Subject: Hand-pumped nut splitter for pipework crews

Hello,

Our crews maintain outdoor pipework on process plants. Seized flange nuts are a daily problem, and burning or grinding them off needs a hot-work permit and often ruins the bolt. We want a hand-pumped hydraulic nut splitter, with pump and cutting head in one tool and no hose or power supply. We expect to take 2,000 a year.

It must take ISO 4032 hexagon nuts from M8 (13 mm across flats, 6.8 mm high) to M24 (36 mm across flats, 21.5 mm high), and leave the bolt's thread fit for reuse. We reckon on at least 90 kN at the cutting edge for the largest nuts. No nut should need more than 100 pump strokes.

One fitter works it, often overhead or lying down. It must pump in any position, and the head must turn to any angle about the tool's length, so that the hands go where there is room. Pumping at full load should take no more than 250 N at the middle of the grip. Letting the load off should take no more than 50 N from one finger, at any point of the cut, and the cutter should then go back by itself.

Ready to carry, the tool must fit a bag pocket of 600 x 180 x 90 mm and weigh no more than 6 kg.

Fitters are not gentle. However long they pump, the tool must not overload itself, and it must stand 300 N at the grip against either end of the pumping stroke. It works in rain and dust, from -10 to 40 °C. We expect 5,000 splits at full load, and pieces that wear sooner must be replaceable in a site workshop.

Our price only works if the tool costs you less than 300 euros to make.

Regards,
Maintenance purchasing

# The design

## What the nuts ask for

An M24 nut sets the opening, the force and the retracted gap. An M8 nut sets the travel. With its far flat on an anvil, the M8 thread begins 6.5 + 4 = 10.5 mm from that anvil. The edge must therefore move from just over 36 mm to 10.5 mm. I take 36.5 mm and a stroke of 26 mm.

Larger nuts must end their cut sooner. An M24 thread begins 18 + 12 = 30 mm from the anvil, and the ram's stop would let the edge run 19.5 mm past that. The chisel therefore has a line for each nut size on both its sides. The line comes out of the guide when the edge has 0.5 mm to go to the thread, which is more than one pump stroke.

The other load cases are 300 N at the grip against each end of the lever's swing, and the ram driven onto its stop with no nut in the tool.

## Layout choices, sized at the brief's limits

| Choice | Taken | Alternative | Why it loses |
|---|---|---|---|
| Pressure | 700 bar: 90 kN needs a 40.5 mm bore | 350 bar: 57.2 mm bore | 26 mm of travel takes 67 cm³ of oil against 33 cm³, and everything round the bore grows |
| Pump | One stage | Two stages | 90 kN x 0.26 mm is 23 J a stroke; 250 N over 0.21 m gives 53 J. A second plunger and its valve would only add cost |
| Head | Closed ring, 12.5 mm sides | Open C | At 25 mm thick, a C needs a back about 35 mm deep to stay near 800 MPa: more mass, less room beside the nut |
| Head joint | Ring on two pins | Ring and yoke in one piece | A worn ring would take the threaded yoke with it |
| Oil store | Closed rubber bladder in the fixed handle | Vented tank | A vented tank draws air when the tool is upside down |

## Force, strokes and hand load

The bore is 44 mm: 70 MPa x 1,521 mm² = 106 kN. That leaves room for seal friction and the return spring.

The plunger is 7.5 mm across and its drive pin rises 12.9 mm, so it sweeps 0.57 cm³, less a little for play. Each stroke moves the ram 568 / 1,521 = 0.37 mm, and full travel takes 70 strokes.

Oil pushes the plunger with 70 x 44.2 = 3.1 kN. The drive pin's lever arm is 14.77 mm at most, and the middle of the grip is 234 mm from the fulcrum: 3,093 x 14.77 / 234 = 195 N.

## Room for the nut to break

A 50 degree wedge driven 6 mm into an M24 nut opens a slit of about 5.6 mm. The halves hinge at the far flat, so each side corner moves out about 1.4 mm. The opening is 41 mm across its slanted flats, which leaves that 1.4 mm at the corners. A 38 mm opening would leave under 1.2 mm there, and the nut would jam.

## Carrying 106 kN from the anvil back to the oil

- **Ring sides:** 53 kN on 12.5 x 25 mm is 170 MPa of plain tension. Bending at the corners is much worse, an estimated 1,010 MPa, so the ring is hardened to 48 HRC (yield about 1,400 MPa).
- **Head pins:** 12.9 mm across, in double shear at 204 MPa.
- **Yoke:** its ears carry about 300 MPa beside the pin holes. Its M56 x 1.5 thread engages the cylinder over 21.5 mm.
- **Cylinder:** 57 mm outside, with about 290 MPa of hoop stress at the bore's run-out.
- **Stop:** the ram's shoulder lands on the yoke's 12 mm front wall before the return spring closes solid. The wall joins the skirt with a 1.5 mm radius.

Only the oil's thrust on the 32 mm nose, 56 kN, pulls on the joint between cylinder and pump. That joint can therefore also be the swivel: the neck turns on an M36 x 1.5 thread, 180 degrees each way, and moves 0.75 mm along it. The pump's shoulder ends one way and a dog point screw the other.

## Valves, overload and letting go

Both check valves use the same 7 mm ball, spring and hollow screw. A cone on a 1.2 mm seat limits the pressure: its spring presses with 79.5 N, which is 703 bar.

To let go, a thumb lever pushes a pin that lifts a 4 mm ball off a 2.2 mm seat. The oil holds that ball with 266 N. The lever's arms are 6.5 and 56 mm, so the thumb gives 31 N, or an estimated 37 N with springs and friction. The return spring still presses with about 220 N when the ram is home.

The bladder holds about 57 cm³, against the ram's 39.5 cm³.

## Materials and processes at 2,000 a year

| Pieces | Material | Process, and what it asks of the shape |
|---|---|---|
| Pump body | 42CrMo4 | Forged, turned, drilled, hardened, ground: draft, and straight drillings that open at a face |
| Ring head | 42CrMo4 | Forged flat, milled, reamed, hardened: rounded corners in the hexagon |
| Yoke | 42CrMo4 | Turned, milled, hardened to 46 HRC: radii at the ears' roots |
| Cylinder | 42CrMo4 | Turned from toughened bar, honed: run-out at the floor, lead-ins for seals |
| Ram, head pins, lever pins, stop pin | 42CrMo4 | Turned, hardened, ground |
| Chisel | O1 tool steel | Turned, milled, hardened to 58 HRC, ground; nut sizes laser-marked beside their lines |
| Plunger, relief cone | 100Cr6 | Turned, hardened, ground |
| Valve screws, release plug, relief cap, knob screw | 42CrMo4 | Turned from bar: thread run-outs, and key sockets in all but the knob screw |
| Relief adjuster, fill plug | 11SMnPb30 | Turned from bar |
| Release pin | 420 stainless | Turned |
| Lever head | C45 | Milled, reamed in one set-up, zinc plated |
| Thumb lever | Cast steel | Investment cast, drilled, plated |
| Tang, lever tube | S355 | Turned; bent; welded together |
| Fixed handle | 6061-T6 | Bored from thick tube, which saves swaging tools |
| Bladder, grips | NBR | Moulded |
| Springs | Spring steel | Coiled |
| Breather filter | Felt | Cut |

Bought: balls, O-rings, PTFE back-up rings, circlips, E-clips, set screws, spring pin, strainer, crimp ring and sealing ring.

## Order of assembly

1. Coin the valve seats and fit the valves, release pin, thumb lever and plunger in the body.
2. Screw on the cylinder and fit the swivel screw, then the sealed ram and its spring.
3. Screw on the yoke. Its thread catches about 25 mm before home and the spring is met at 21 mm, so no press is needed.
4. Fit the yoke's lock and guide screws, chisel, ring head and pins.
5. Crimp on the bladder; pin on the lever head; fit the lever and its knob screw.
6. Feed in oil through the bladder's stem, pump against a load cell, set the relief valve to 106 kN and cap it.
7. Bleed, top up and plug the bladder. Fit the handle, felt and grip.

## Check against the brief

| Target | Verdict |
|---|---|
| M8 to M24 nuts | Gap met: 36.5 to 10.5 mm. Splitting to be tested; missed on wide flat surfaces, see below |
| Thread reusable | To be tested. The stop halts the edge 10.5 mm from the anvil, just where an M8 thread begins: the tolerances of that gap have to be worked out, and the stroke shortened if they let the edge touch. On every nut the fitter must stop in time, when the nut's line on the chisel comes out of the guide |
| 90 kN | Met: 106 kN less 0.5 kN of spring, before seal friction |
| 100 strokes | Met: 70 by swept volume, an estimated 82 if all were at full pressure |
| Any position | To be tested; the bladder holds no air |
| Any head angle | Met: 180 degrees each way |
| 250 N pumping | Met: 195 N, an estimated 215 N with friction |
| 50 N release, self-return | Force met at the pad's middle: about 37 N. Return to be tested |
| 600 x 180 x 90 mm | Met: 531 x 161 x 72.5 mm. With the head turned, the head pins can bring it to 166 mm high or 84 mm wide. To be checked again once the head, pins and yoke have grown |
| 6 kg | Met as drawn: 5.4 kg. The growth of the head, pins and yoke must stay within the 0.6 kg left |
| No self-overload | Pressure met by calculation: 703 bar. Each tool is set on a load cell. Missed in the ring head, head pins and yoke, whose margin at that pressure is under 1.5, see below |
| 300 N at the grip | To be tested. The raised stop pin takes 300 x 234 / 10.8 = 6.5 kN |
| Rain, dust, -10 to 40 °C | To be tested. Blackened steel needs oiling, and cold oil slows suction |
| 5,000 splits, replaceable pieces | Life to be tested. Ring, pins and yoke unscrew or unpin; with the ring off, a set screw frees the chisel |
| 300 euros | Not costed. The single-stage pump, shared valve parts and bored handle serve it |

Weak spots, all still open:

- Ring head, head pins and yoke have less than the usual margin of 1.5 at their notches. With the nut at one face of the ring, the head may reach an estimated 1,360 MPa. They are wearing parts, but one that breaks under load can injure the fitter. All three must grow until 1.5 holds with the nut at either face, in the ring 1,400 / 1.5 = 933 MPa; the sizes have to be worked out, and cost weight and room beside the nut.
- A class 10 M24 nut may need more than 106 kN. ISO 4032 includes that class, so the force has to be measured on such nuts before release. If it is higher, the bore must grow, and the head, pins and yoke with it. Does the buyer have class 10 nuts?
- The head's base, 23 mm behind the ring's middle, is 4.5 mm deeper than the ring on each side. On a flange that reaches under it, the chisel misses the nut's lowest 4.6 mm, most of an M8 nut. From about 63 mm back the head pins stand out beyond the base, by 3.8 mm on one side and 12 mm on the other, and the chisel misses 8.4 or 16.6 mm. On a surface that runs on under the yoke, 86 mm back, a level tool misses every nut. One face of the base must be cut back 4.5 mm, level with the ring; this opens the chisel's guide there, so the strength left has to be worked out. The chisel's lines on that side will then lie open all the time, and only those on the other side can tell the fitter when to stop. Clearing the pins and the yoke, whose ears begin 58 mm back, would take an angled head: does the buyer have nuts on such surfaces?

The model that follows still lacks these changes to the head, pins and yoke, and cannot be released without them.

design.py (build123d, millimetres) builds the pieces and their assembly, and ends with product, the parts list, where each made piece names the folder of its shop programs. Its other words: bodies: what moves as one, the first standing still; joins: how the copies of a body hold; joints: a tree, each at 0 in the pose drawn; after: joints that move first; holds_by: the pair that keeps a setting, or hand, or load; flexible: thin and springy; stops: copies that meet at the end of a range; loops: pins that close a linkage; followers: pushed along until they touch; springs: their two ends; order: each copy with the way it comes from, and how far; show: about six seconds of the product at work; stands: false if it is held, hung or bolted down; comes_out: pulls right out; along: threaded on before the wire is fixed; yearly: how many are made in a year; spec: the ratings, loads, sizes and flows of such a product. Part 1 of 2:

FILE: design.py
"""Hand-pumped hydraulic nut splitter for nuts from M8 to M24: 700 bar, 106 kN."""
import math
from functools import cache

from build123d import *


# X runs along the tool from the plunger's axis, and heights count from the tool's axis.
PRESSURE = 700  # bar
BREAK, THREAD_CHAMFER = 0.5, 1  # chamfers of small turned ends, and of the pump body's threads
DRILL_POINT = 118
FIT = 0.05  # running clearance, taken off the shaft
FREE_FIT = 0.25  # clearance in hardened holes that stay unground
FINE, PITCH = 1, 1.5  # pitches of the small and the large ISO fine threads
RELIEF_W, FINE_RELIEF_W = 3, 1.6  # run-outs of the large and the small threads

# Ring head, from the middle of the ring
RING_X = -226
RING_AF, RING_WALL, RING_T, ANVIL_X = 41, 12.5, 25, -19  # an ISO 4032 M24 nut lies on the anvil, and its halves can open 6
RING_INNER_R, RING_VERTEX_R, RING_OUTER_R, WAIST_R = 3, 9, 6, 10
STEP_X, STEP_R, STEP_CHAMFER, BEVEL, BEVEL_END = 23, 2, 2, 0.8, 19
BASE_T, BASE_END, BASE_SLOPE = 34, 82, 23
LUG_T, LUG_TOP, LUG_R = 15.7, 38.5, 3
NOTCH_X, NOTCH_Z, NOTCH_R, LUG_ROOT_R = 56, 12.5, 6, 1
GUIDE_D = 25
PIN_X, PIN_Z, PIN_D = 70, 25.5, 13
PIN_HEAD_D, PIN_HEAD_L, PIN_CHAMFER, PIN_END = 14.5, 12, 0.8, 2.5
CIRCLIP_GROOVE_D, CIRCLIP_GROOVE_W, CIRCLIP_T = 12.4, 1.1, 1  # DIN 471 13 x 1
AXIS_Z = LUG_TOP

# Yoke, from its rear face toward the head
YOKE_X, YOKE_D, YOKE_L, YOKE_CHAMFER = -90, 68, 50, 2
YOKE_WALL, YOKE_PAD = 12, 3  # the slot's floor lies above the ears' underside, so that it ends in a blunt ledge
EAR_D, EAR_FROM, EAR_END, EAR_GAP = 79, YOKE_L + 2, 78, 16
EAR_INNER, EAR_OUTER, EAR_INNER_R, EAR_OUTER_R, EAR_ROOT_R, EAR_UNDER_R = 14, 37.5, 5, 3, 1, 2
YOKE_THREAD, YOKE_PILOT_L = 56, 11
YOKE_RELIEF_W, YOKE_FLOOR_R = 3.5, 1.5  # the thread's relief ends in a radius, as the floor stops the ram
YOKE_DEPTH = YOKE_L - YOKE_WALL
LOCK_AT, LOCK_M, LOCK_L = 6, 4, 5
GUIDE_AT, GUIDE_M, GUIDE_L, GUIDE_DOG = YOKE_L - YOKE_WALL / 2, 6, 16, (4, 3)  # ISO 4028 dog point: diameter, length
VENT_D, VENT_AT = 2.5, 21.5  # lets the spring's room breathe, in the shelter of the head's lower lug

# Cylinder, from its neck toward the head
CYLINDER_X, CYLINDER_D, CYLINDER_CHAMFER = -23, 57, 2
NECK_D, NECK_L = 46, 18
BORE, FLOOR_AT, LEAD_IN = 44, 29, 2
RUN_OUT_D, RUN_OUT_L, RUN_OUT_RAMP, FLOOR_R = BORE + 0.6, 2.5, 1.5, 2  # for the hone
CYLINDER_L = CYLINDER_X - YOKE_X + YOKE_DEPTH
LAND_END = CYLINDER_X - YOKE_X + YOKE_PILOT_L - 1

# Ram, from the piston's rear face
STROKE, ADVANCE = 26, 14.5  # from clear of an M24 nut to the thread of an M8; the chisel stands ADVANCE out of its rest
PISTON_L, SLEEVE_D, ROD_D, RAM_L = 16, 32, 24, 104
SLEEVE_END = CYLINDER_L - FLOOR_AT - STROKE
PISTON_GROOVE = (39, 5, 5.5)  # root diameter, start, width
KEYWAY_W, KEYWAY_DEPTH, KEYWAY_L = 4.3, 2.5, STROKE + 6
KEYWAY_AT = SLEEVE_END + STROKE / 2 + YOKE_WALL / 2
SOCKET_D, SOCKET_L, SET_AT, SET_M, SET_L = 14, 15, 7, 5, 6
RAM_X = CYLINDER_X - FLOOR_AT - ADVANCE

# Chisel, from its shoulder
CHISEL_L, WEDGE, EDGE_R = 52.5, 50, 0.5
SHANK_L, SHANK_FLAT, SHANK_FLAT_L, SHANK_R = 14, 5.5, 7, 0.6
NUTS = {8: 13, 10: 16, 12: 18, 14: 21, 16: 24, 18: 27, 20: 30, 22: 34, 24: 36}  # ISO 4032: thread, across flats
MARK_W, MARK_DEPTH, MARK_LEFT = 0.4, 0.2, 0.5  # a nut's line leaves the guide when the edge is MARK_LEFT from the thread

# Pump body
BARREL_D, FRONT_COLLAR_L, REAR_COLLAR_D, REAR_COLLAR_L, HANDLE_X = 42, 4, 44, 3, 24
BOSS_D, BOSS_TOP, BOSS_BOTTOM = 29, 37.5, -27.5
WEB_T, WEB_FOOT, WEB_KNEE = 15, (-17, 28), (-22, 35)
POST_T, POST_HALF, POST_R = 11.8, 6, 5  # carries the lever
REST_T, REST_FROM, REST_END, REST_UNDER, REST_LIP = 18, 16, 23.5, 31.5, (2, 1.5)  # the closed lever lands here
RIB_FROM, RIB_END, RIB_H, RIB_Y, RIB_R = -15, 19, 20, -30, 4
CHANNEL_W, CHANNEL_Y = 8.6, -22
DRAFT, STOCK, FORGE_R = 5, 1.5, 2
NOSE_THREAD, NOSE_THREAD_L, NOSE_D, NOSE_L, NOSE_GROOVE = 36, 18, 32, 28, (28.8, 22.5, 4)
TAIL_THREAD, TAIL_THREAD_L, TAIL_LAND_D, TAIL_D, TAIL_L, TAIL_GROOVE = 39, 12, 33, 32, 26, (30, 19.5, 5)

# Swivel: the neck turns on the nose's thread, until it meets the shoulder, or its dog point screw meets the thread
SWIVEL = 180  # degrees each way
NECK_THREAD, NECK_RELIEF_END, NECK_LEAD_IN = (8.8, 16), 18.5, 1.5
SWIVEL_AT, SWIVEL_M, SWIVEL_L, SWIVEL_DOG, SWIVEL_PLAY = 4, 5, 6, (3.5, 1.25), 0.25  # ISO 4028, where the neck carries no thrust
SWIVEL_GAP = PITCH * SWIVEL / 360
SWIVEL_GROOVE = (NOSE_D, 0, SWIVEL_AT + SWIVEL_DOG[0] / 2 + 2 * SWIVEL_GAP)
SHOULDER_X = CYLINDER_X + SWIVEL_GAP
NOSE_X, TAIL_X = SHOULDER_X - NOSE_L, HANDLE_X + TAIL_L

# Check valves: a ball, a spring and a hollow screw, whose 90 degree cone seals on the reamed chamber's edge
BALL_D, INLET_SEAT_D, OUTLET_SEAT_D, CHAMBER_D, BALL_LIFT, VALVE_FITTED = 7, 4.5, 5.2, 8, 1, 7.6
PORT_M, PORT_Z, PASSAGE_D, PASSAGE_L = 10, 7.5, 5, 48
SCREW_L, SCREW_NOSE_D, SCREW_NOSE_L, SCREW_FACE_D = 13, 8.7, 4, 7
SCREW_KEY, PILOT = (5, 4), 0.1  # socket for an ISO 2936 key: across flats, depth; its pilot hole is so much wider
INLET_DEPTH, OUTLET_DEPTH = 18, 13  # from each mouth to its screw's face
FEED_AT, DRAIN_Y, SPILL_Z = (2.5, -1.5), -9, -9.5
STRAINER_L, MESH_T = 5, 0.3

# Release valve: a pin lifts a ball off a reamed seat, and a plug with the plunger's size of seal shuts the chamber
RELEASE_BALL_D, RELEASE_SEAT_D, RELEASE_SEAT_Y, RELEASE_CHAMBER_D = 4, 2.2, -3.5, 5
PLUG_M, PLUG_Y, PLUG_L, PLUG_SPIGOT_L, PLUG_NOSE_D, PLUG_NOSE_L = 12, 5, 15.5, 6.5, 10.7, 3.2
PLUG_GROOVE_AT, PLUG_LEAD_IN_D, PLUG_KEY = 1.2, 8.7, (6, 4)
PUSH_D, PUSH_L, PUSH_R, PUSH_BORE_END, PUSH_GROOVE = 6, 10.5, 2.5, -8, (3.6, 6, 2)
PUSH_STEM_D, PUSH_STEM_L, PUSH_TIP_D, PUSH_LASH = 3, 4, 1.2, 0.7

# Relief valve in the lower boss
RELIEF_M, RELIEF_SEAT_D, RELIEF_SEAT_Z, RELIEF_TAP_L, RELIEF_LIFT = 12, 1.2, -5, 13.5, 1
CONE_ANGLE, CONE_TIP_D, CONE_D, CONE_FLANGE_D, CONE_FLANGE_AT, CONE_FLANGE_T, CONE_STEM_D, CONE_STEM_L = 90, 0.7, 3.5, 10.7, 3.5, 1.2, 5.8, 5
ADJUSTER_L, ADJUSTER_AF, POCKET_D, POCKET_L = 6.5, 4, 9, 4
CAP_D, CAP_T, CAP_L, CAP_KEY = 20, 3, 6, (6, 5)
WASHER_D, WASHER_T = 16, 1.5  # DIN 7603 12 x 16

# Plunger, from its tip
PLUNGER_D, PLUNGER_TIP_Z, PLUNGER_FLOOR_Z, PLUNGER_GROOVE = 7.5, 11, 7.5, (5.1, 3, 3)
EYE_D, EYE_L, EYE_SLOT_H, EYE_SLOT_L, EYE_CHAMFER, EYE_R = 11.6, 14, 6.2, 8.2, 1.5, 1
PLUG_GROOVE = (PLUNGER_GROOVE[0], PLUG_GROOVE_AT, PLUNGER_GROOVE[2])

# Pump lever, closed; places are (x, z)
FULCRUM, DRIVE_PIN, TANG_PIN, KNOB_AT = (-14, 53), (-0.5, 47), (15, 53), (26.5, 53)
BLOCK_FRONT, BLOCK_END, BLOCK_TOP, BLOCK_UNDER, BLOCK_W = -32, 37, 65, 40, 25
BLOCK_CHIN, BLOCK_BELLY, BLOCK_BELLY_R, BLOCK_TAPER, BLOCK_HEEL = 50, -13, 12, (6, 1), (8, 10.5)
SLOT_W, SLOT_TOP = 12, 61.5
LEVER_PIN_D, LEVER_PIN_HEAD_D, LEVER_PIN_HEAD_T, LEVER_PIN_END = 6, 9, 1.5, 1.2
STOP_PIN_D = 5  # with the lever pins' head and clip
STOP_PIN = (BLOCK_FRONT + 1.5 * STOP_PIN_D, 55.5)
CLIP_GROOVE_D, CLIP_GROOVE_W, CLIP_D, CLIP_T = 4, 0.8, 9, 0.7  # DIN 6799 4, for shafts of 5 to 7
KNOB_D, KNOB_T, KNOB_NECK_D, KNOB_NECK_L = 19, 6, 13, 3
KNOB_M, KNOB_PIN_D, KNOB_GAP = 10, 8, 0.5  # screws into the near cheek, pins the tang and clamps it with a cone; without it the lever folds down
TANG_FROM, TANG_D, TANG_T, TANG_CHAMFER, TANG_COLLAR_L, TANG_SPIGOT_L = 9, 15.8, 11.8, 3, 3, 9
TANG_X = BLOCK_END + 0.5
KNOB_THREAD_END = (BLOCK_W - TANG_T - KNOB_M + KNOB_PIN_D + 2 * BREAK) / 2
TUBE_D, TUBE_WALL, TUBE_RISE, BEND, BEND_R, BEND_X = 22, 1.5, 55, 38, 50, 50
TUBE_X = TANG_X + TANG_COLLAR_L
TUBE_SLANT = (TUBE_RISE - 2 * BEND_R * (1 - math.cos(math.radians(BEND)))) / math.sin(math.radians(BEND))
BENDS_END = BEND_X + 2 * BEND_R * math.sin(math.radians(BEND)) + TUBE_SLANT * math.cos(math.radians(BEND))

# Thumb lever; places are (x, y)
THUMB_PIVOT, THUMB_PIVOT_D, THUMB_PIVOT_L, THUMB_PIVOT_WALL = (-6, -26), 3, 16, 0.6
THUMB_H, THUMB_FRONT, THUMB_HEEL_L, THUMB_NOSE_Y, THUMB_KNEE_X = 8, -14, 2.5, -26.5, 16
THUMB_OUT, THUMB_IN, THUMB_LAND_Y, THUMB_LAND_L, THUMB_HUB = -38.5, -33.5, -25, 4, (-5.5, -22.6)
PAD_X, PAD_D, PAD_RIBS, PAD_RIB_PITCH, PAD_RIB_R = 50, 17, 5, 3, 1

# Fixed handle, bladder and grips
HANDLE_D, HANDLE_TAPER_AT, HANDLE_TAPER_L, HANDLE_BLEND_R, HANDLE_END_D = 43, 94, 20, 25, 32
HANDLE_BORE, HANDLE_BORE_L, HANDLE_END_BORE = 37, 93, 27  # bored from thick tube instead of swaged
HANDLE_LOCK_AT = 17  # with this set screw slack, the handle unscrews by hand for topping up
BLADDER_WALL, BLADDER_L, BLADDER_TAPER, BLADDER_R, BEAD_BORE, BEAD_L = 1.5, 82, 1.5, 8, 29, 4.5
CRIMP_BORE, CRIMP_T = 34.5, 0.5  # squeezes the bead by a quarter
BLADDER_X = HANDLE_X + sum(TAIL_GROOVE[1:]) - BEAD_L
STEM_D, STEM_BORE, STEM_L, BARB_D, BARB_L, FILL_D, FILL_HEAD_D, FILL_HEAD_T = 10, 6, 10, 8, 3, 6.8, 11, 2
GRIP_X, GRIP_L, GRIP_END_T, GRIP_END_R, SWELLS, GRIP_LIP = 155, 117, 4, 7, 6, 3
HANDLE_GRIP_D, LEVER_GRIP_D, SWELL_H = 39.5, 29, 1.2
BREATHER_D, FELT_D, FELT_T = 2, 27.5, 3
GRIP_FLOOR_X = GRIP_X + GRIP_L - GRIP_END_T
HANDLE_L = GRIP_FLOOR_X - HANDLE_X

# O-rings (bore, cord), 90 Shore A under pressure, and the thickness of their back-up rings
PISTON_RING, NOSE_RING, PLUNGER_RING, PUSH_RING = (39, 3), (28.5, 2), (5, 1.5), (3.5, 1.5)
PISTON_BACKUP, NOSE_BACKUP, PLUNGER_BACKUP, SPLIT = 1.5, 1.3, 1, 0.2

# Springs: wire, outside, active coils, free length
RETURN_SPRING, VALVE_SPRING, RELIEF_SPRING = (4, 42, 4.5, 81), (0.4, 6, 10, 8.6), (1.25, 8.8, 4, 16)
PUSH_SPRING, RELEASE_BALL_SPRING = (0.6, 4.5, 5, 10), (0.3, 3.8, 9, 6.7)


def point(d):
    """Height of a drill's cone over the diameter d."""
    return d / 2 / math.tan(math.radians(DRILL_POINT / 2))


def on_ball(d, ball=BALL_D):
    """From a ball's centre to a round edge of diameter d that it rests on."""
    return math.sqrt(ball**2 - d**2) / 2


BALL_TO_SPRING = on_ball(VALVE_SPRING[1] - 2 * VALVE_SPRING[0])
SPRING_REACH = VALVE_FITTED + BALL_TO_SPRING  # from a spring's foot to its ball's centre
INLET_BALL_X = TAIL_X - INLET_DEPTH - on_ball(INLET_SEAT_D)
OUTLET_BALL_X = NOSE_X + OUTLET_DEPTH + SPRING_REACH
RELEASE_BALL_Y = RELEASE_SEAT_Y + on_ball(RELEASE_SEAT_D, RELEASE_BALL_D)
RELEASE_FITTED = PLUG_Y - RELEASE_BALL_Y - on_ball(RELEASE_BALL_SPRING[1] - 2 * RELEASE_BALL_SPRING[0], RELEASE_BALL_D)
PUSH_TIP_AT = RELEASE_BALL_Y - RELEASE_BALL_D / 2 - PUSH_LASH - THUMB_LAND_Y
RETURN_FITTED = SLEEVE_END - PISTON_L + STROKE - ADVANCE
PUSH_FITTED = PUSH_BORE_END + point(PUSH_D - PUSH_SPRING[1]) - THUMB_LAND_Y - PUSH_L
RELIEF_FITTED = 10.5  # 79.5 N on the seat: 703 bar, and 128 bar for a turn of the adjuster
CONE_Z = RELIEF_SEAT_Z + (RELIEF_SEAT_D - CONE_TIP_D) / 2 / math.tan(math.radians(CONE_ANGLE / 2))
RELIEF_SPRING_Z = CONE_Z - CONE_FLANGE_AT - CONE_FLANGE_T
STOP_X = FULCRUM[0] - POST_HALF - (STOP_PIN_D - FIT) / 2  # the stop pin, with the lever fully raised
STOP_Z = FULCRUM[1] - math.sqrt(math.dist(STOP_PIN, FULCRUM) ** 2 - (FULCRUM[0] - STOP_X) ** 2)
CRADLE_Z = STOP_Z - (STOP_PIN_D - FIT) / 2
EYE_AT = DRIVE_PIN[1] - PLUNGER_TIP_Z
PLUNGER_L = EYE_AT + EYE_L / 2

ON_END = (Align.CENTER, Align.CENTER, Align.MIN)


def hole(at, along, d, depth, **more):
    """A drilled hole; depth is that of its full diameter. It may be tapped, reamed, or ground after hardening."""
    return dict(at=at, along=along, d=d, depth=depth, **more)


def ahead(at, along, distance):
    return [a + distance * b for a, b in zip(at, along)]


def valve_port(at, along, face, reach, rests_on, **seat):
    """The tapped port, ball chamber and passage of a check valve. The chamber's cone has the diameter rests_on at reach beyond the screw's face."""
    shoulder = face - (CHAMBER_D - SCREW_FACE_D) / 2 - point(PORT_M - FINE - CHAMBER_D)
    return [hole(at, along, PORT_M - FINE, shoulder, tap=PORT_M, pitch=FINE, tap_depth=shoulder - FINE_RELIEF_W),
            hole(at, along, CHAMBER_D - 0.2, face + reach - point(CHAMBER_D - 0.2 - rests_on), ream=CHAMBER_D),
            hole(at, along, PASSAGE_D, PASSAGE_L, **seat)]


RELIEF_HOLES = [
    hole((0, 0, BOSS_BOTTOM), (0, 0, 1), RELIEF_M - FINE, RELIEF_SEAT_Z - BOSS_BOTTOM - point(RELIEF_M - FINE - RELIEF_SEAT_D), tap=RELIEF_M, pitch=FINE, tap_depth=RELIEF_TAP_L),
    hole((0, 0, BOSS_BOTTOM), (0, 0, 1), RELIEF_SEAT_D, -BOSS_BOTTOM - 2),
]
RELEASE_HOLES = [hole((0, BARREL_D / 2, 0), (0, -1, 0), d, BARREL_D / 2 - y, **more) for d, y, more in (
    (PLUG_M - FINE, PLUG_Y + PLUG_SPIGOT_L, dict(flat=True, tap=PLUG_M, pitch=FINE, tap_depth=BARREL_D / 2 - PLUG_Y - PLUG_SPIGOT_L - FINE_RELIEF_W)),
    (PLUNGER_D - 0.2, PLUG_Y - 1, dict(ground=PLUNGER_D)),
    (RELEASE_CHAMBER_D, RELEASE_SEAT_Y, dict(flat=True)),
    (RELEASE_SEAT_D - 0.2, PUSH_BORE_END + 0.5, dict(ream=RELEASE_SEAT_D)),
)]
PUSH_HOLE = hole((0, CHANNEL_Y, 0), (0, 1, 0), PUSH_D - 0.2, PUSH_BORE_END - CHANNEL_Y + point(0.2), ground=PUSH_D, countersink=PUSH_D + 1.2)
BODY_HOLES = [
    hole((0, 0, BOSS_TOP), (0, 0, -1), PLUNGER_D - 0.2, BOSS_TOP - PLUNGER_FLOOR_Z, ground=PLUNGER_D, countersink=PLUNGER_D + 1.5),
    *valve_port((TAIL_X, 0, PORT_Z), (-1, 0, 0), INLET_DEPTH, on_ball(INLET_SEAT_D) + SPRING_REACH, VALVE_SPRING[1]),
    *valve_port((NOSE_X, 0, PORT_Z), (1, 0, 0), OUTLET_DEPTH, SPRING_REACH + on_ball(OUTLET_SEAT_D), OUTLET_SEAT_D, ream=OUTLET_SEAT_D),
    hole((NOSE_X, *FEED_AT), (1, 0, 0), PASSAGE_D, PASSAGE_L),  # cylinder to release and relief valves
    hole((TAIL_X, DRAIN_Y, 0), (-1, 0, 0), PASSAGE_D, PASSAGE_L),  # release valve to bladder
    hole((TAIL_X, 0, SPILL_Z), (-1, 0, 0), PASSAGE_D, TAIL_X - 4),  # relief valve to bladder
    hole((FULCRUM[0], POST_T / 2, FULCRUM[1]), (0, -1, 0), LEVER_PIN_D - 0.2, POST_T + 2, ground=LEVER_PIN_D, countersink=LEVER_PIN_D + 1),
    hole((*THUMB_PIVOT, RIB_H / 2), (0, 0, -1), THUMB_PIVOT_D, RIB_H + 2),
]
CYLINDER_HOLES = [hole((0, NECK_D / 2, SWIVEL_AT), (0, -1, 0), 4.2, 9, tap=SWIVEL_M, tap_depth=7.5)]
HANDLE_HOLES = [hole((0, HANDLE_D / 2, HANDLE_LOCK_AT), (0, -1, 0), 3.3, 7, tap=LOCK_M, tap_depth=5.5)]

YOKE_HOLES = [
    *[hole((side * PIN_Z, -BASE_T / 2, YOKE_X - RING_X - PIN_X), (0, 1, 0), PIN_D - 0.2, BASE_T + 2, ream=PIN_D, countersink=PIN_D + 0.8) for side in (1, -1)],
    hole((0, -YOKE_D / 2, LOCK_AT), (0, 1, 0), 3.3, 9, tap=LOCK_M, tap_depth=7.5),
    hole((0, YOKE_D / 2, GUIDE_AT), (0, -1, 0), GUIDE_M + 0.6, 10),
    hole((0, YOKE_D / 2, GUIDE_AT), (0, -1, 0), GUIDE_M - 1, 27, tap=GUIDE_M, tap_depth=25),
    hole((-VENT_AT, 0, YOKE_L + YOKE_PAD), (0, 0, -1), VENT_D, YOKE_WALL + YOKE_PAD + 1),
]
RAM_HOLES = [hole((0, ROD_D / 2, RAM_L - SET_AT), (0, -1, 0), 4.2, 9, tap=SET_M, tap_depth=7.5)]
HEAD_HOLES = [
    *[hole((PIN_X, -LUG_T / 2, z), (0, 1, 0), PIN_D - 0.2, LUG_T + 2, ream=PIN_D) for z in (PIN_Z, -PIN_Z)],
    hole((BASE_END, 0, 0), (-1, 0, 0), GUIDE_D - 0.5, BASE_END - RING_AF / 2 + 5, ream=GUIDE_D),
]

TANG_HOLES = [hole((0, -TANG_T / 2, x - TANG_X), (0, 1, 0), d - 0.2, TANG_T + 2, ream=d, countersink=d + 2 * BREAK) for x, d in ((TANG_PIN[0], LEVER_PIN_D), (KNOB_AT[0], KNOB_PIN_D))]
THUMB_HOLES = [hole((*THUMB_PIVOT, THUMB_H / 2), (0, 0, -1), THUMB_PIVOT_D + 0.2, THUMB_H + 1)]


def turned(*corners):
    """A solid about Z from the corners (diameter, z) of its half section."""
    with BuildPart() as part:
        with BuildSketch(Plane.XZ):
            with BuildLine():
                Polyline([(d / 2, z) for d, z in corners], close=True)
            make_face()
        revolve(axis=Axis.Z)
    return part.part


def groove(root, start, width, outside=100):
    return turned((root, start), (outside, start), (outside, start + width), (root, start + width))


def drilled(holes):
    """What the drills, reamers and taps take out."""
    cuts = []
    for h in holes:
        place = Plane(h["at"], z_dir=h["along"]).location
        cuts.append(place * turned((0, -1), (h["d"], -1), (h["d"], h["depth"]), (0, h["depth"] + (0 if h.get("flat") else point(h["d"])))))
        if wide := h.get("tap") or h.get("ream") or h.get("ground"):
            deep = h.get("tap_depth", h["depth"] - 0.5)
            cuts.append(place * turned((0, -1), (wide, -1), (wide, deep), (0, deep)))
        if mouth := h.get("countersink"):
            cuts.append(place * turned((0, 0), (mouth, 0), (0, mouth / 2)))
    return cuts


def rims(part, d, z):
    """The round edges of diameter d at height z."""
    return [e for e in part.edges().filter_by(GeomType.CIRCLE) if abs(2 * e.radius - d) < 1e-3 and abs(e.arc_center.Z - z) < 1e-3]


def key_socket(mouth, af, depth):
    """A broached hexagon socket with its pilot hole, going down from z = mouth."""
    with BuildPart() as socket:
        with BuildSketch(Plane.XY.offset(mouth)):
            RegularPolygon(af / 2, 6, major_radius=False)
        extrude(amount=-depth)
        add(drilled([hole((0, 0, mouth), (0, 0, -1), af + PILOT, depth + 1)]))
    return socket.part


def core_d(d):
    return d - 1.1 * PITCH


def relief_d(d, pitch=PITCH):
    return d - 1.5 * pitch


def head_outline():
    """Corners (x, z, radius) of the ring head's upper half, from the front."""
    outer = RING_AF / 2 + RING_WALL
    corner = outer / math.cos(math.radians(30))
    waist = corner - STEP_X * math.tan(math.radians(30))
    crest = STEP_X + (LUG_TOP - waist) / math.tan(math.radians(BASE_SLOPE))
    return [(-outer, corner / 2, RING_OUTER_R), (0, corner, RING_OUTER_R), (STEP_X, waist, WAIST_R), (crest, LUG_TOP, LUG_R), (BASE_END, LUG_TOP, LUG_R)]


def opening_outline():
    """Corners (x, z, radius) of the ring's opening, anticlockwise; its rear side lies in the step."""
    corner = RING_AF / 2 / math.cos(math.radians(30))
    lower = [(x, abs(x) * math.tan(math.radians(30)) - corner, r) for x, r in ((ANVIL_X, RING_INNER_R), (0, RING_VERTEX_R), (STEP_X, RING_INNER_R))]
    return lower + [(x, -z, r) for x, z, r in reversed(lower)]


def rounded(corners):
    """A face from corners (u, v, radius)."""
    with BuildSketch() as face:
        with BuildLine():
            Polyline([c[:2] for c in corners], close=True)
        make_face()
        for u, v, radius in corners:
            if radius:
                fillet(face.vertices().sort_by_distance((u, v, 0))[0], radius)
    return face.sketch


def head_plate(thickness):
    """The head's outline and opening, with bevelled edges."""
    upper = head_outline()
    with BuildPart() as plate:
        with BuildSketch(Plane.XZ):
            add(rounded([(x, -z, r) for x, z, r in upper] + upper[::-1]))
            add(rounded(opening_outline()), mode=Mode.SUBTRACT)
        extrude(amount=thickness / 2, both=True)
        chamfer([e for f in plate.faces().filter_by(Plane.XZ) for e in f.edges()], BEVEL)
    return plate.part


def make_ring_head():
    with BuildPart() as head:
        add(head_plate(BASE_T))
        with BuildSketch():  # the ring is thinner than its base
            add(rounded([(-RING_AF, 0, 0), (BEVEL_END, 0, 0), (BEVEL_END, RING_T / 2, 0), (STEP_X, RING_T / 2, STEP_R), (STEP_X, BASE_T, 0), (-RING_AF, BASE_T, 0)]))
            Polygon((STEP_X, BASE_T / 2 - STEP_CHAMFER), (STEP_X + STEP_CHAMFER, BASE_T / 2), (STEP_X, BASE_T / 2), align=None)
            mirror(about=Plane.XZ)
        extrude(amount=LUG_TOP, both=True, mode=Mode.SUBTRACT)
        add(head_plate(RING_T))
        with BuildPart(mode=Mode.SUBTRACT) as notches:  # for the yoke's ears
            with BuildSketch(Plane.XZ.offset(LUG_T / 2)):
                add(rounded([(NOTCH_X, NOTCH_Z, NOTCH_R), (BASE_END + 5, NOTCH_Z, 0), (BASE_END + 5, LUG_TOP + 5, 0), (NOTCH_X, LUG_TOP + 5, 0)]))
            extrude(amount=BASE_T)
            fillet(notches.faces().sort_by(Axis.Y)[-1].edges(), LUG_ROOT_R)
            mirror(about=Plane.XY)
            mirror(about=Plane.XZ)
        add(drilled(HEAD_HOLES), mode=Mode.SUBTRACT)
    return head.part


def make_head_pin():
    d, end = PIN_D - FREE_FIT / 2, BASE_T + 0.2 + CIRCLIP_GROOVE_W + PIN_END
    with BuildPart() as pin:
        add(turned((0, -PIN_HEAD_L), (PIN_HEAD_D, -PIN_HEAD_L), (PIN_HEAD_D, 0), (d, 0), (d, end), (0, end)))
        chamfer(rims(pin, PIN_HEAD_D, -PIN_HEAD_L) + rims(pin, d, end), PIN_CHAMFER)
        fillet(rims(pin, d, 0), BREAK)
        add(groove(CIRCLIP_GROOVE_D, BASE_T + 0.2, CIRCLIP_GROOVE_W), mode=Mode.SUBTRACT)
    return pin.part


def wedge_outline():
    """Corners (x, z, radius) of the chisel's wedge."""
    half = math.radians(WEDGE / 2)
    apex = CHISEL_L + EDGE_R * (1 / math.sin(half) - 1)
    return [(-GUIDE_D, apex - GUIDE_D / math.tan(half), 0), (GUIDE_D, apex - GUIDE_D / math.tan(half), 0), (0, apex, EDGE_R)]


def make_chisel():
    d, shank = GUIDE_D - FREE_FIT, SOCKET_D - FREE_FIT
    with BuildPart() as chisel:
        Cylinder(d / 2, CHISEL_L + 1, align=ON_END)
        with BuildSketch(Plane.XZ):
            add(rounded(wedge_outline()))
        extrude(amount=GUIDE_D, both=True, mode=Mode.INTERSECT)
        add(turned((0, -SHANK_L), (shank, -SHANK_L), (shank, 0), (0, 0)))
        chamfer(rims(chisel, shank, -SHANK_L) + rims(chisel, d, 0), BREAK)
        fillet(rims(chisel, shank, 0), SHANK_R)
        with Locations((0, SHANK_FLAT, -SET_AT)):  # the set screw's notch keeps the chisel in, and squares its edge to the ram's keyway
            Box(SOCKET_D, SOCKET_D, SHANK_FLAT_L, align=(Align.CENTER, Align.MIN, Align.CENTER), mode=Mode.SUBTRACT)
        with Locations(*[(0, side * d / 2, CHISEL_L - STEP_X + ANVIL_X + (m + af) / 2 + MARK_LEFT) for m, af in NUTS.items() for side in (1, -1)]):  # the nuts' lines, whose sizes are laser-marked
            Box(SOCKET_D, 2 * MARK_DEPTH, MARK_W, mode=Mode.SUBTRACT)
    return chisel.part


def make_yoke_blank():
    pilot, relief = CYLINDER_D + FREE_FIT, YOKE_THREAD + 0.5
    with BuildPart() as blank:
        add(turned((pilot, 0), (YOKE_D, 0), (YOKE_D, EAR_FROM), (EAR_D, EAR_FROM), (EAR_D, EAR_END), (ROD_D, EAR_END), (ROD_D, YOKE_DEPTH),
                   (relief, YOKE_DEPTH), (relief, YOKE_DEPTH - YOKE_RELIEF_W), (YOKE_THREAD, YOKE_DEPTH - YOKE_RELIEF_W), (YOKE_THREAD, YOKE_PILOT_L), (pilot, YOKE_PILOT_L)))
        chamfer(rims(blank, YOKE_D, 0), YOKE_CHAMFER)
        fillet(rims(blank, YOKE_D, EAR_FROM), EAR_UNDER_R)
        fillet(rims(blank, relief, YOKE_DEPTH), YOKE_FLOOR_R)
        chamfer(rims(blank, ROD_D, YOKE_DEPTH) + rims(blank, pilot, 0), BREAK)
    return blank.part


def make_yoke():
    floor, top = YOKE_L + YOKE_PAD, EAR_END + 1
    with BuildPart() as yoke:
        add(make_yoke_blank())
        with BuildSketch(Plane.YZ):  # flanks of the ears, and the slot for the head's lugs
            add(rounded([(BASE_T / 2, YOKE_L, EAR_ROOT_R), (EAR_D, YOKE_L, 0), (EAR_D, top, 0), (BASE_T / 2, top, 0)]))
            mirror(about=Plane.YZ)
            add(rounded([(-EAR_GAP / 2, floor, EAR_ROOT_R), (EAR_GAP / 2, floor, EAR_ROOT_R), (EAR_GAP / 2, top, 0), (-EAR_GAP / 2, top, 0)]))
        extrude(amount=EAR_D, both=True, mode=Mode.SUBTRACT)
        with BuildSketch(Plane.XZ):  # the ears' outline
            add(rounded([(0, 0, 0), (EAR_OUTER, 0, 0), (EAR_OUTER, EAR_END, EAR_OUTER_R), (EAR_INNER, EAR_END, EAR_INNER_R), (EAR_INNER, floor, EAR_ROOT_R), (0, floor, 0)]))
            mirror(about=Plane.YZ)
        extrude(amount=EAR_D, both=True, mode=Mode.INTERSECT)
        add(drilled(YOKE_HOLES), mode=Mode.SUBTRACT)
    return yoke.part


def make_cylinder_blank():
    relief, (start, end) = NOSE_THREAD + 0.5, NECK_THREAD
    with BuildPart() as cylinder:
        add(turned((relief, 0), (NECK_D, 0), (NECK_D, NECK_L), (CYLINDER_D, NECK_L), (CYLINDER_D, LAND_END), (YOKE_THREAD, LAND_END), (YOKE_THREAD, CYLINDER_L),
                   (BORE + LEAD_IN * 0.75, CYLINDER_L), (BORE, CYLINDER_L - LEAD_IN), (BORE, FLOOR_AT + RUN_OUT_L + RUN_OUT_RAMP), (RUN_OUT_D, FLOOR_AT + RUN_OUT_L),
                   (RUN_OUT_D, FLOOR_AT), (NOSE_D, FLOOR_AT), (NOSE_D, NECK_RELIEF_END + NECK_LEAD_IN), (NOSE_D + NECK_LEAD_IN * 0.8, NECK_RELIEF_END),
                   (relief, NECK_RELIEF_END), (relief, end), (NOSE_THREAD, end), (NOSE_THREAD, start), (relief, start)))
        fillet(rims(cylinder, RUN_OUT_D, FLOOR_AT), FLOOR_R)
        chamfer(rims(cylinder, CYLINDER_D, NECK_L), CYLINDER_CHAMFER)
        chamfer(rims(cylinder, YOKE_THREAD, CYLINDER_L), PITCH)
        chamfer(rims(cylinder, NECK_D, 0), BREAK)
        add(groove(relief_d(YOKE_THREAD), LAND_END, RELIEF_W), mode=Mode.SUBTRACT)
    return cylinder.part


def make_cylinder():
    with BuildPart() as cylinder:
        add(make_cylinder_blank())
        add(drilled(CYLINDER_HOLES), mode=Mode.SUBTRACT)
    return cylinder.part


def make_ram():
    piston, rod = BORE - FIT, ROD_D - FIT
    with BuildPart() as ram:
        add(turned((0, 0), (piston, 0), (piston, PISTON_L), (SLEEVE_D, PISTON_L), (SLEEVE_D, SLEEVE_END), (rod, SLEEVE_END), (rod, RAM_L), (0, RAM_L)))
        chamfer(rims(ram, piston, 0), FLOOR_R)
        chamfer(rims(ram, piston, PISTON_L) + rims(ram, SLEEVE_D, SLEEVE_END) + rims(ram, rod, RAM_L), BREAK)
        add(groove(*PISTON_GROOVE), mode=Mode.SUBTRACT)
        add(turned((0, RAM_L - SOCKET_L), (SOCKET_D, RAM_L - SOCKET_L), (SOCKET_D, RAM_L), (0, RAM_L)), mode=Mode.SUBTRACT)
        chamfer(rims(ram, SOCKET_D, RAM_L), BREAK)
        with BuildSketch(Plane.XZ.offset(KEYWAY_DEPTH - ROD_D / 2)):
            with Locations((0, KEYWAY_AT)):
                SlotOverall(KEYWAY_L, KEYWAY_W, rotation=90)
        extrude(amount=-ROD_D, mode=Mode.SUBTRACT)
        add(drilled(RAM_HOLES), mode=Mode.SUBTRACT)
    return ram.part


def forged_plate(corners, thickness):
    """A web in the dies' parting plane, with draft both ways and round edges."""
    with BuildPart() as plate:
        with BuildSketch(Plane.XZ):
            add(rounded(corners))
        extrude(amount=thickness / 2, both=True, taper=DRAFT)
        fillet([e for f in plate.faces().filter_by(Plane.XZ) for e in f.edges()], FORGE_R * 0.75)
    return plate.part


@cache
def make_body_forging():
    nose, tail = NOSE_X - STOCK - 2, TAIL_X + STOCK + 2
    front, rear, top = CYLINDER_X + FRONT_COLLAR_L, HANDLE_X - REAR_COLLAR_L, BLOCK_UNDER + STOCK
    post_back, post_top = FULCRUM[0] + POST_HALF + STOCK + 1, FULCRUM[1] + POST_HALF + STOCK + 1
    post_front = FULCRUM[0] - POST_HALF - STOCK - 0.5
    with BuildPart() as forging:
        with Locations(((nose + tail) / 2, 0, 0)):
            Cylinder(BARREL_D / 2, tail - nose, rotation=(0, 90, 0))
        with Locations((0, 0, BOSS_BOTTOM - 2 * STOCK)):
            Cylinder(BOSS_D / 2, top - BOSS_BOTTOM + 2 * STOCK, align=ON_END, rotation=(0, 0, 180))
        fillet(forging.edges().filter_by(GeomType.BSPLINE), FORGE_R)
        with BuildSketch(Plane.XZ):  # draft on the four ends
            Polygon((nose, BOSS_BOTTOM - 2 * STOCK), (tail, BOSS_BOTTOM - 2 * STOCK), (tail, top), (nose, top), align=None)
        extrude(amount=BARREL_D, both=True, taper=DRAFT, mode=Mode.INTERSECT)
        add(turned((0, SHOULDER_X - 6), (BARREL_D - 2, SHOULDER_X - 6), (NECK_D, SHOULDER_X - STOCK), (NECK_D, front), (BARREL_D - 2, front + 3), (0, front + 3)), rotation=(0, 90, 0))
        add(turned((0, rear - 2), (BARREL_D - 2, rear - 2), (REAR_COLLAR_D, rear), (REAR_COLLAR_D, HANDLE_X + STOCK), (BARREL_D - 2, HANDLE_X + 5), (0, HANDLE_X + 5)), rotation=(0, 90, 0))
        add(forged_plate([(WEB_FOOT[0], 10, 3), (post_back, 10, 3), (post_back, post_top, 5), (post_front, post_top, 5), (post_front, WEB_KNEE[1], 5), (*WEB_FOOT, 5)], WEB_T))
        add(forged_plate([(0, REST_UNDER, 3), (REST_FROM, REST_UNDER, 2), (REST_FROM + REST_LIP[0], REST_UNDER - REST_LIP[1], 3), (REST_END, REST_UNDER - REST_LIP[1], 3),
                          (REST_END, top + STOCK, 3), (0, top + STOCK, 3)], REST_T))
        with BuildPart() as ribs:
            with BuildSketch(Plane.XZ.offset(BARREL_D / 4)):
                with Locations(((RIB_FROM + RIB_END) / 2, 0)):
                    RectangleRounded(RIB_END - RIB_FROM + 2, RIB_H + 1, RIB_R + 1)
            extrude(amount=-RIB_Y - BARREL_D / 4, taper=DRAFT)
            fillet(ribs.faces().sort_by(Axis.Y)[0].edges(), FORGE_R * 0.75)
        fillet([e for e in forging.edges().filter_by(Axis.X) if -BARREL_D / 2 < e.center().Y < -BARREL_D / 3 and e.length > RIB_H], FORGE_R)
    return forging.part


def make_nose():
    """The pump body's turned front end, from its shoulder."""
    land = NOSE_D - FIT
    with BuildPart() as nose:
        add(turned((0, 0), (NOSE_THREAD, 0), (NOSE_THREAD, NOSE_THREAD_L), (land, NOSE_THREAD_L), (land, NOSE_L), (0, NOSE_L)))
        add([groove(*SWIVEL_GROOVE), groove(*NOSE_GROOVE)], mode=Mode.SUBTRACT)
        chamfer(rims(nose, NOSE_THREAD, SWIVEL_GROOVE[2]) + rims(nose, NOSE_THREAD, NOSE_THREAD_L), THREAD_CHAMFER)
        chamfer(rims(nose, land, NOSE_L), BREAK)
    return nose.part


def make_tail():
    """The pump body's turned rear end, from its shoulder."""
    root = relief_d(TAIL_THREAD)
    with BuildPart() as tail:
        add(turned((0, 0), (root, 0), (root, RELIEF_W - (TAIL_THREAD - root) / 2), (TAIL_THREAD, RELIEF_W), (TAIL_THREAD, TAIL_THREAD_L),
                   (TAIL_LAND_D, TAIL_THREAD_L), (TAIL_LAND_D, TAIL_GROOVE[1]), (TAIL_D, TAIL_GROOVE[1]), (TAIL_D, TAIL_L), (0, TAIL_L)))
        chamfer(rims(tail, TAIL_THREAD, TAIL_THREAD_L), THREAD_CHAMFER)
        chamfer(rims(tail, TAIL_D, TAIL_L), BREAK)
        add(groove(*TAIL_GROOVE), mode=Mode.SUBTRACT)
    return tail.part

def make_pump_body():
    post_top, left, right = FULCRUM[1] + POST_HALF, FULCRUM[0] - POST_HALF, FULCRUM[0] + POST_HALF
    with BuildPart() as body:
        add(make_body_forging())
        with BuildSketch(Plane.XZ):  # faces of the shoulders, the bosses and the lever's rest
            Polygon((SHOULDER_X, BOSS_BOTTOM), (HANDLE_X, BOSS_BOTTOM), (HANDLE_X, BLOCK_UNDER), (REST_FROM, BLOCK_UNDER), (REST_FROM, BOSS_TOP), (SHOULDER_X, BOSS_TOP), align=None)
        extrude(amount=BARREL_D, both=True, mode=Mode.INTERSECT)
        with BuildPart():  # the post, with a cradle for the stop pin
            add(make_body_forging())
            with BuildSketch(Plane.XZ):
                add(rounded([(WEB_KNEE[0] - STOP_PIN_D, BOSS_TOP, 0), (right, BOSS_TOP, 0), (right, post_top, POST_R), (left, post_top, POST_R),
                             (left, CRADLE_Z, STOP_PIN_D / 2), (WEB_KNEE[0] - STOP_PIN_D, CRADLE_Z, 0)]))
            extrude(amount=POST_T / 2, both=True, mode=Mode.INTERSECT)
        add(Location((SHOULDER_X, 0, 0), (0, -90, 0)) * make_nose())
        add(Location((HANDLE_X, 0, 0), (0, 90, 0)) * make_tail())
        with BuildSketch(Plane.XZ.offset(-CHANNEL_Y)):  # the thumb lever's channel
            with Locations(((THUMB_FRONT + TAIL_X) / 2, 0)):
                SlotCenterToCenter(TAIL_X - THUMB_FRONT, CHANNEL_W)
        extrude(amount=BARREL_D, mode=Mode.SUBTRACT)
        for cut in drilled([*RELIEF_HOLES, *RELEASE_HOLES, PUSH_HOLE, *BODY_HOLES]):
            add(cut, mode=Mode.SUBTRACT)
        with Locations(Location((0, PLUG_Y + PLUG_SPIGOT_L, 0), (90, 0, 0))):  # lead-in for the plug's seal
            Cone(PLUG_LEAD_IN_D / 2, 0, PLUG_LEAD_IN_D / 2 / math.tan(math.radians(30)), align=ON_END, mode=Mode.SUBTRACT)
    return body.part

def make_release_plug():
    spigot, thread_at = PLUNGER_D - FIT, PLUG_SPIGOT_L + PLUG_NOSE_L
    with BuildPart() as plug:
        add(turned((0, 0), (spigot, 0), (spigot, PLUG_SPIGOT_L), (PLUG_NOSE_D, PLUG_SPIGOT_L), (PLUG_NOSE_D, thread_at - 0.65), (PLUG_M, thread_at), (PLUG_M, PLUG_L), (0, PLUG_L)))
        chamfer(rims(plug, PLUG_M, PLUG_L), 0.65)
        chamfer(rims(plug, spigot, 0), 0.3)
        add(groove(*PLUG_GROOVE), mode=Mode.SUBTRACT)
        add(key_socket(PLUG_L, *PLUG_KEY), mode=Mode.SUBTRACT)
    return plug.part


def make_valve_screw():
    with BuildPart() as screw:
        add(turned((INLET_SEAT_D, 0), (SCREW_FACE_D, 0), (SCREW_NOSE_D, (SCREW_NOSE_D - SCREW_FACE_D) / 2), (SCREW_NOSE_D, SCREW_NOSE_L - 0.65),
                   (PORT_M, SCREW_NOSE_L), (PORT_M, SCREW_L), (INLET_SEAT_D, SCREW_L)))
        chamfer(rims(screw, PORT_M, SCREW_L), 0.65)
        add(key_socket(SCREW_L, *SCREW_KEY), mode=Mode.SUBTRACT)
    return screw.part


def make_release_pin():
    d, stem = PUSH_D - FIT, PUSH_L + PUSH_STEM_L
    with BuildPart() as pin:
        add(turned((0, 0), (d, 0), (d, PUSH_L), (PUSH_STEM_D, PUSH_L), (PUSH_STEM_D, stem), (PUSH_TIP_D, stem + 0.75), (PUSH_TIP_D, PUSH_TIP_AT), (0, PUSH_TIP_AT)))
        fillet(rims(pin, d, 0), PUSH_R)
        chamfer(rims(pin, d, PUSH_L), 0.3)
        add(groove(*PUSH_GROOVE), mode=Mode.SUBTRACT)
    return pin.part


def make_relief_cone():
    cone, back = (CONE_D - CONE_TIP_D) / 2 / math.tan(math.radians(CONE_ANGLE / 2)), CONE_FLANGE_AT + CONE_FLANGE_T
    with BuildPart() as poppet:
        add(turned((0, 0), (CONE_TIP_D, 0), (CONE_D, cone), (CONE_D, CONE_FLANGE_AT), (CONE_FLANGE_D, CONE_FLANGE_AT), (CONE_FLANGE_D, back),
                   (CONE_STEM_D, back), (CONE_STEM_D, back + CONE_STEM_L), (0, back + CONE_STEM_L)))
        chamfer(rims(poppet, CONE_STEM_D, back + CONE_STEM_L), BREAK)
    return poppet.part


def make_relief_adjuster():
    length = ADJUSTER_L
    with BuildPart() as adjuster:
        add(turned((POCKET_D, 0), (RELIEF_M, 0), (RELIEF_M, length), (0, length), (0, POCKET_L), (POCKET_D, POCKET_L)))
        chamfer(rims(adjuster, RELIEF_M, 0) + rims(adjuster, RELIEF_M, length), 0.65)
        add(key_socket(length, ADJUSTER_AF, length), mode=Mode.SUBTRACT)
    return adjuster.part


def make_relief_cap():
    with BuildPart() as cap:
        add(turned((0, -CAP_L), (RELIEF_M, -CAP_L), (RELIEF_M, 0), (CAP_D, 0), (CAP_D, CAP_T), (0, CAP_T)))
        chamfer(rims(cap, RELIEF_M, -CAP_L) + rims(cap, CAP_D, CAP_T), 0.65)
        add(groove(relief_d(RELIEF_M, FINE), -FINE_RELIEF_W, FINE_RELIEF_W), mode=Mode.SUBTRACT)
        add(key_socket(CAP_T, *CAP_KEY), mode=Mode.SUBTRACT)
    return cap.part


def make_plunger():
    d, eye = PLUNGER_D - FIT, PLUNGER_L - EYE_L
    with BuildPart() as plunger:
        add(turned((0, 0), (d, 0), (d, eye), (EYE_D, eye), (EYE_D, PLUNGER_L), (0, PLUNGER_L)))
        chamfer(rims(plunger, EYE_D, PLUNGER_L), EYE_CHAMFER)
        chamfer(rims(plunger, d, 0), BREAK)
        fillet(rims(plunger, d, eye), EYE_R)
        add(groove(*PLUNGER_GROOVE), mode=Mode.SUBTRACT)
        with BuildSketch(Plane.XZ):  # the lever's pin swings along this slot
            with Locations((0, EYE_AT)):
                SlotOverall(EYE_SLOT_L, EYE_SLOT_H)
        extrude(amount=EYE_D, both=True, mode=Mode.SUBTRACT)
    return plunger.part


def block_outline():
    """Corners (x, z, radius) of the lever head."""
    return [(BLOCK_FRONT, BLOCK_TOP, 0.5), (BLOCK_FRONT, BLOCK_CHIN, 2), (BLOCK_BELLY, BLOCK_UNDER, BLOCK_BELLY_R), (BLOCK_END - BLOCK_HEEL[0], BLOCK_UNDER, 8),
            (BLOCK_END, BLOCK_UNDER + BLOCK_HEEL[1], 5), (BLOCK_END, BLOCK_TOP - BLOCK_TAPER[1], 1), (BLOCK_END - BLOCK_TAPER[0], BLOCK_TOP, 5)]


LEVER_PINS = (FULCRUM, DRIVE_PIN, TANG_PIN)


def make_lever_head():
    with BuildPart() as block:
        with BuildSketch(Plane.XZ):
            add(rounded(block_outline()))
            with Locations(STOP_PIN):
                Circle(STOP_PIN_D / 2, mode=Mode.SUBTRACT)
            with Locations(*LEVER_PINS):
                Circle(LEVER_PIN_D / 2, mode=Mode.SUBTRACT)
            with Locations(KNOB_AT):
                Circle(KNOB_PIN_D / 2, mode=Mode.SUBTRACT)
        extrude(amount=BLOCK_W / 2, both=True)
        with Locations((0, 0, SLOT_TOP)):
            Box(4 * BLOCK_END, SLOT_W, BLOCK_TOP, align=(Align.CENTER, Align.CENTER, Align.MAX), mode=Mode.SUBTRACT)
        with BuildSketch(Plane.XZ):  # the near cheek is tapped for the knob screw
            with Locations(KNOB_AT):
                Circle(KNOB_M / 2)
        extrude(amount=BLOCK_W, mode=Mode.SUBTRACT)
        chamfer([e for e in block.edges().filter_by(GeomType.CIRCLE) if e.is_closed and abs(e.arc_center.Y) > SLOT_W and e.radius < KNOB_M / 2 - FIT], BREAK)
    return block.part


def clipped_pin(hole_d):
    """A pin through both cheeks of the lever head, with a groove for its E-clip."""
    d, end = hole_d - FIT, BLOCK_W + 0.2 + CLIP_GROOVE_W + LEVER_PIN_END
    with BuildPart() as pin:
        add(turned((0, -LEVER_PIN_HEAD_T), (LEVER_PIN_HEAD_D, -LEVER_PIN_HEAD_T), (LEVER_PIN_HEAD_D, 0), (d, 0), (d, end), (0, end)))
        chamfer(rims(pin, LEVER_PIN_HEAD_D, -LEVER_PIN_HEAD_T) + rims(pin, d, end), BREAK)
        fillet(rims(pin, d, 0), BREAK)
        add(groove(CLIP_GROOVE_D, BLOCK_W + 0.2, CLIP_GROOVE_W), mode=Mode.SUBTRACT)
    return pin.part


def make_lever_pin():
    return clipped_pin(LEVER_PIN_D)


def make_stop_pin():
    return clipped_pin(STOP_PIN_D)


def make_knob_screw():
    face, pin = -KNOB_NECK_L - KNOB_T, KNOB_PIN_D - FIT
    with BuildPart() as knob:  # its rim is knurled on the lathe and drawn plain
        add(turned((0, face), (KNOB_D, face), (KNOB_D, -KNOB_NECK_L), (KNOB_NECK_D, -KNOB_NECK_L), (KNOB_NECK_D, -KNOB_GAP), (KNOB_M, -KNOB_GAP),
                   (KNOB_M, KNOB_THREAD_END), (pin, KNOB_THREAD_END + (KNOB_M - pin) / 2), (pin, BLOCK_W), (0, BLOCK_W)))
        chamfer(rims(knob, KNOB_D, face) + rims(knob, KNOB_D, -KNOB_NECK_L) + rims(knob, pin, BLOCK_W), 0.8)
        add(groove(relief_d(KNOB_M, FINE), -KNOB_GAP, FINE_RELIEF_W), mode=Mode.SUBTRACT)
    return knob.part


def make_tang():
    tip, spigot, end = TANG_FROM - TANG_X, TUBE_D - 2 * TUBE_WALL - 0.3, TANG_COLLAR_L + TANG_SPIGOT_L
    with BuildPart() as tang:
        add(turned((0, tip), (TANG_D, tip), (TANG_D, 0), (TUBE_D, 0), (TUBE_D, TANG_COLLAR_L), (spigot, TANG_COLLAR_L), (spigot, end), (0, end)))
        chamfer(rims(tang, TANG_D, tip), TANG_CHAMFER)
        chamfer(rims(tang, spigot, end), BREAK)
        with BuildSketch():
            with Locations((0, TANG_T / 2 + TANG_D / 2), (0, -TANG_T / 2 - TANG_D / 2)):
                Rectangle(TANG_D, TANG_D)
        extrude(amount=tip, mode=Mode.SUBTRACT)
        add(drilled(TANG_HOLES), mode=Mode.SUBTRACT)
    return tang.part


def make_lever_tube():
    corner = BEND_R * math.tan(math.radians(BEND / 2))
    with BuildPart() as tube:
        with BuildLine(Plane.XZ):
            FilletPolyline((0, 0), (BEND_X + corner - TUBE_X, 0), (BENDS_END - corner - TUBE_X, TUBE_RISE), (GRIP_FLOOR_X - TUBE_X, TUBE_RISE), radius=BEND_R)
        with BuildSketch(Plane.YZ):
            Circle(TUBE_D / 2)
            Circle(TUBE_D / 2 - TUBE_WALL, mode=Mode.SUBTRACT)
        sweep()
    return tube.part


def make_thumb_blank():
    with BuildPart() as lever:
        with BuildSketch():
            with BuildLine():
                Polyline((THUMB_FRONT, THUMB_NOSE_Y), (THUMB_FRONT, CHANNEL_Y), (THUMB_FRONT + THUMB_HEEL_L, CHANNEL_Y), THUMB_HUB, (-THUMB_LAND_L / 2, THUMB_LAND_Y), (THUMB_LAND_L / 2, THUMB_LAND_Y),
                         (THUMB_KNEE_X, THUMB_IN), (PAD_X, THUMB_IN), (PAD_X, THUMB_OUT), (THUMB_KNEE_X, THUMB_OUT))
                TangentArc((THUMB_KNEE_X, THUMB_OUT), (THUMB_FRONT, THUMB_NOSE_Y), tangent=(-1, 0))
            make_face()
        extrude(amount=THUMB_H / 2, both=True)
        with BuildSketch(Plane.XZ.offset(-THUMB_IN)):
            with Locations((PAD_X, 0)):
                Circle(PAD_D / 2)
        extrude(amount=THUMB_IN - THUMB_OUT)
        with BuildSketch():  # flutes between the pad's ribs
            with Locations((PAD_X, THUMB_OUT - PAD_RIB_R / 3)):
                with GridLocations(PAD_RIB_PITCH, 0, PAD_RIBS, 1):
                    Circle(PAD_RIB_R)
        extrude(amount=PAD_D, both=True, mode=Mode.SUBTRACT)
    return lever.part


def make_thumb_lever():
    with BuildPart() as lever:
        add(make_thumb_blank())
        add(drilled(THUMB_HOLES), mode=Mode.SUBTRACT)
    return lever.part
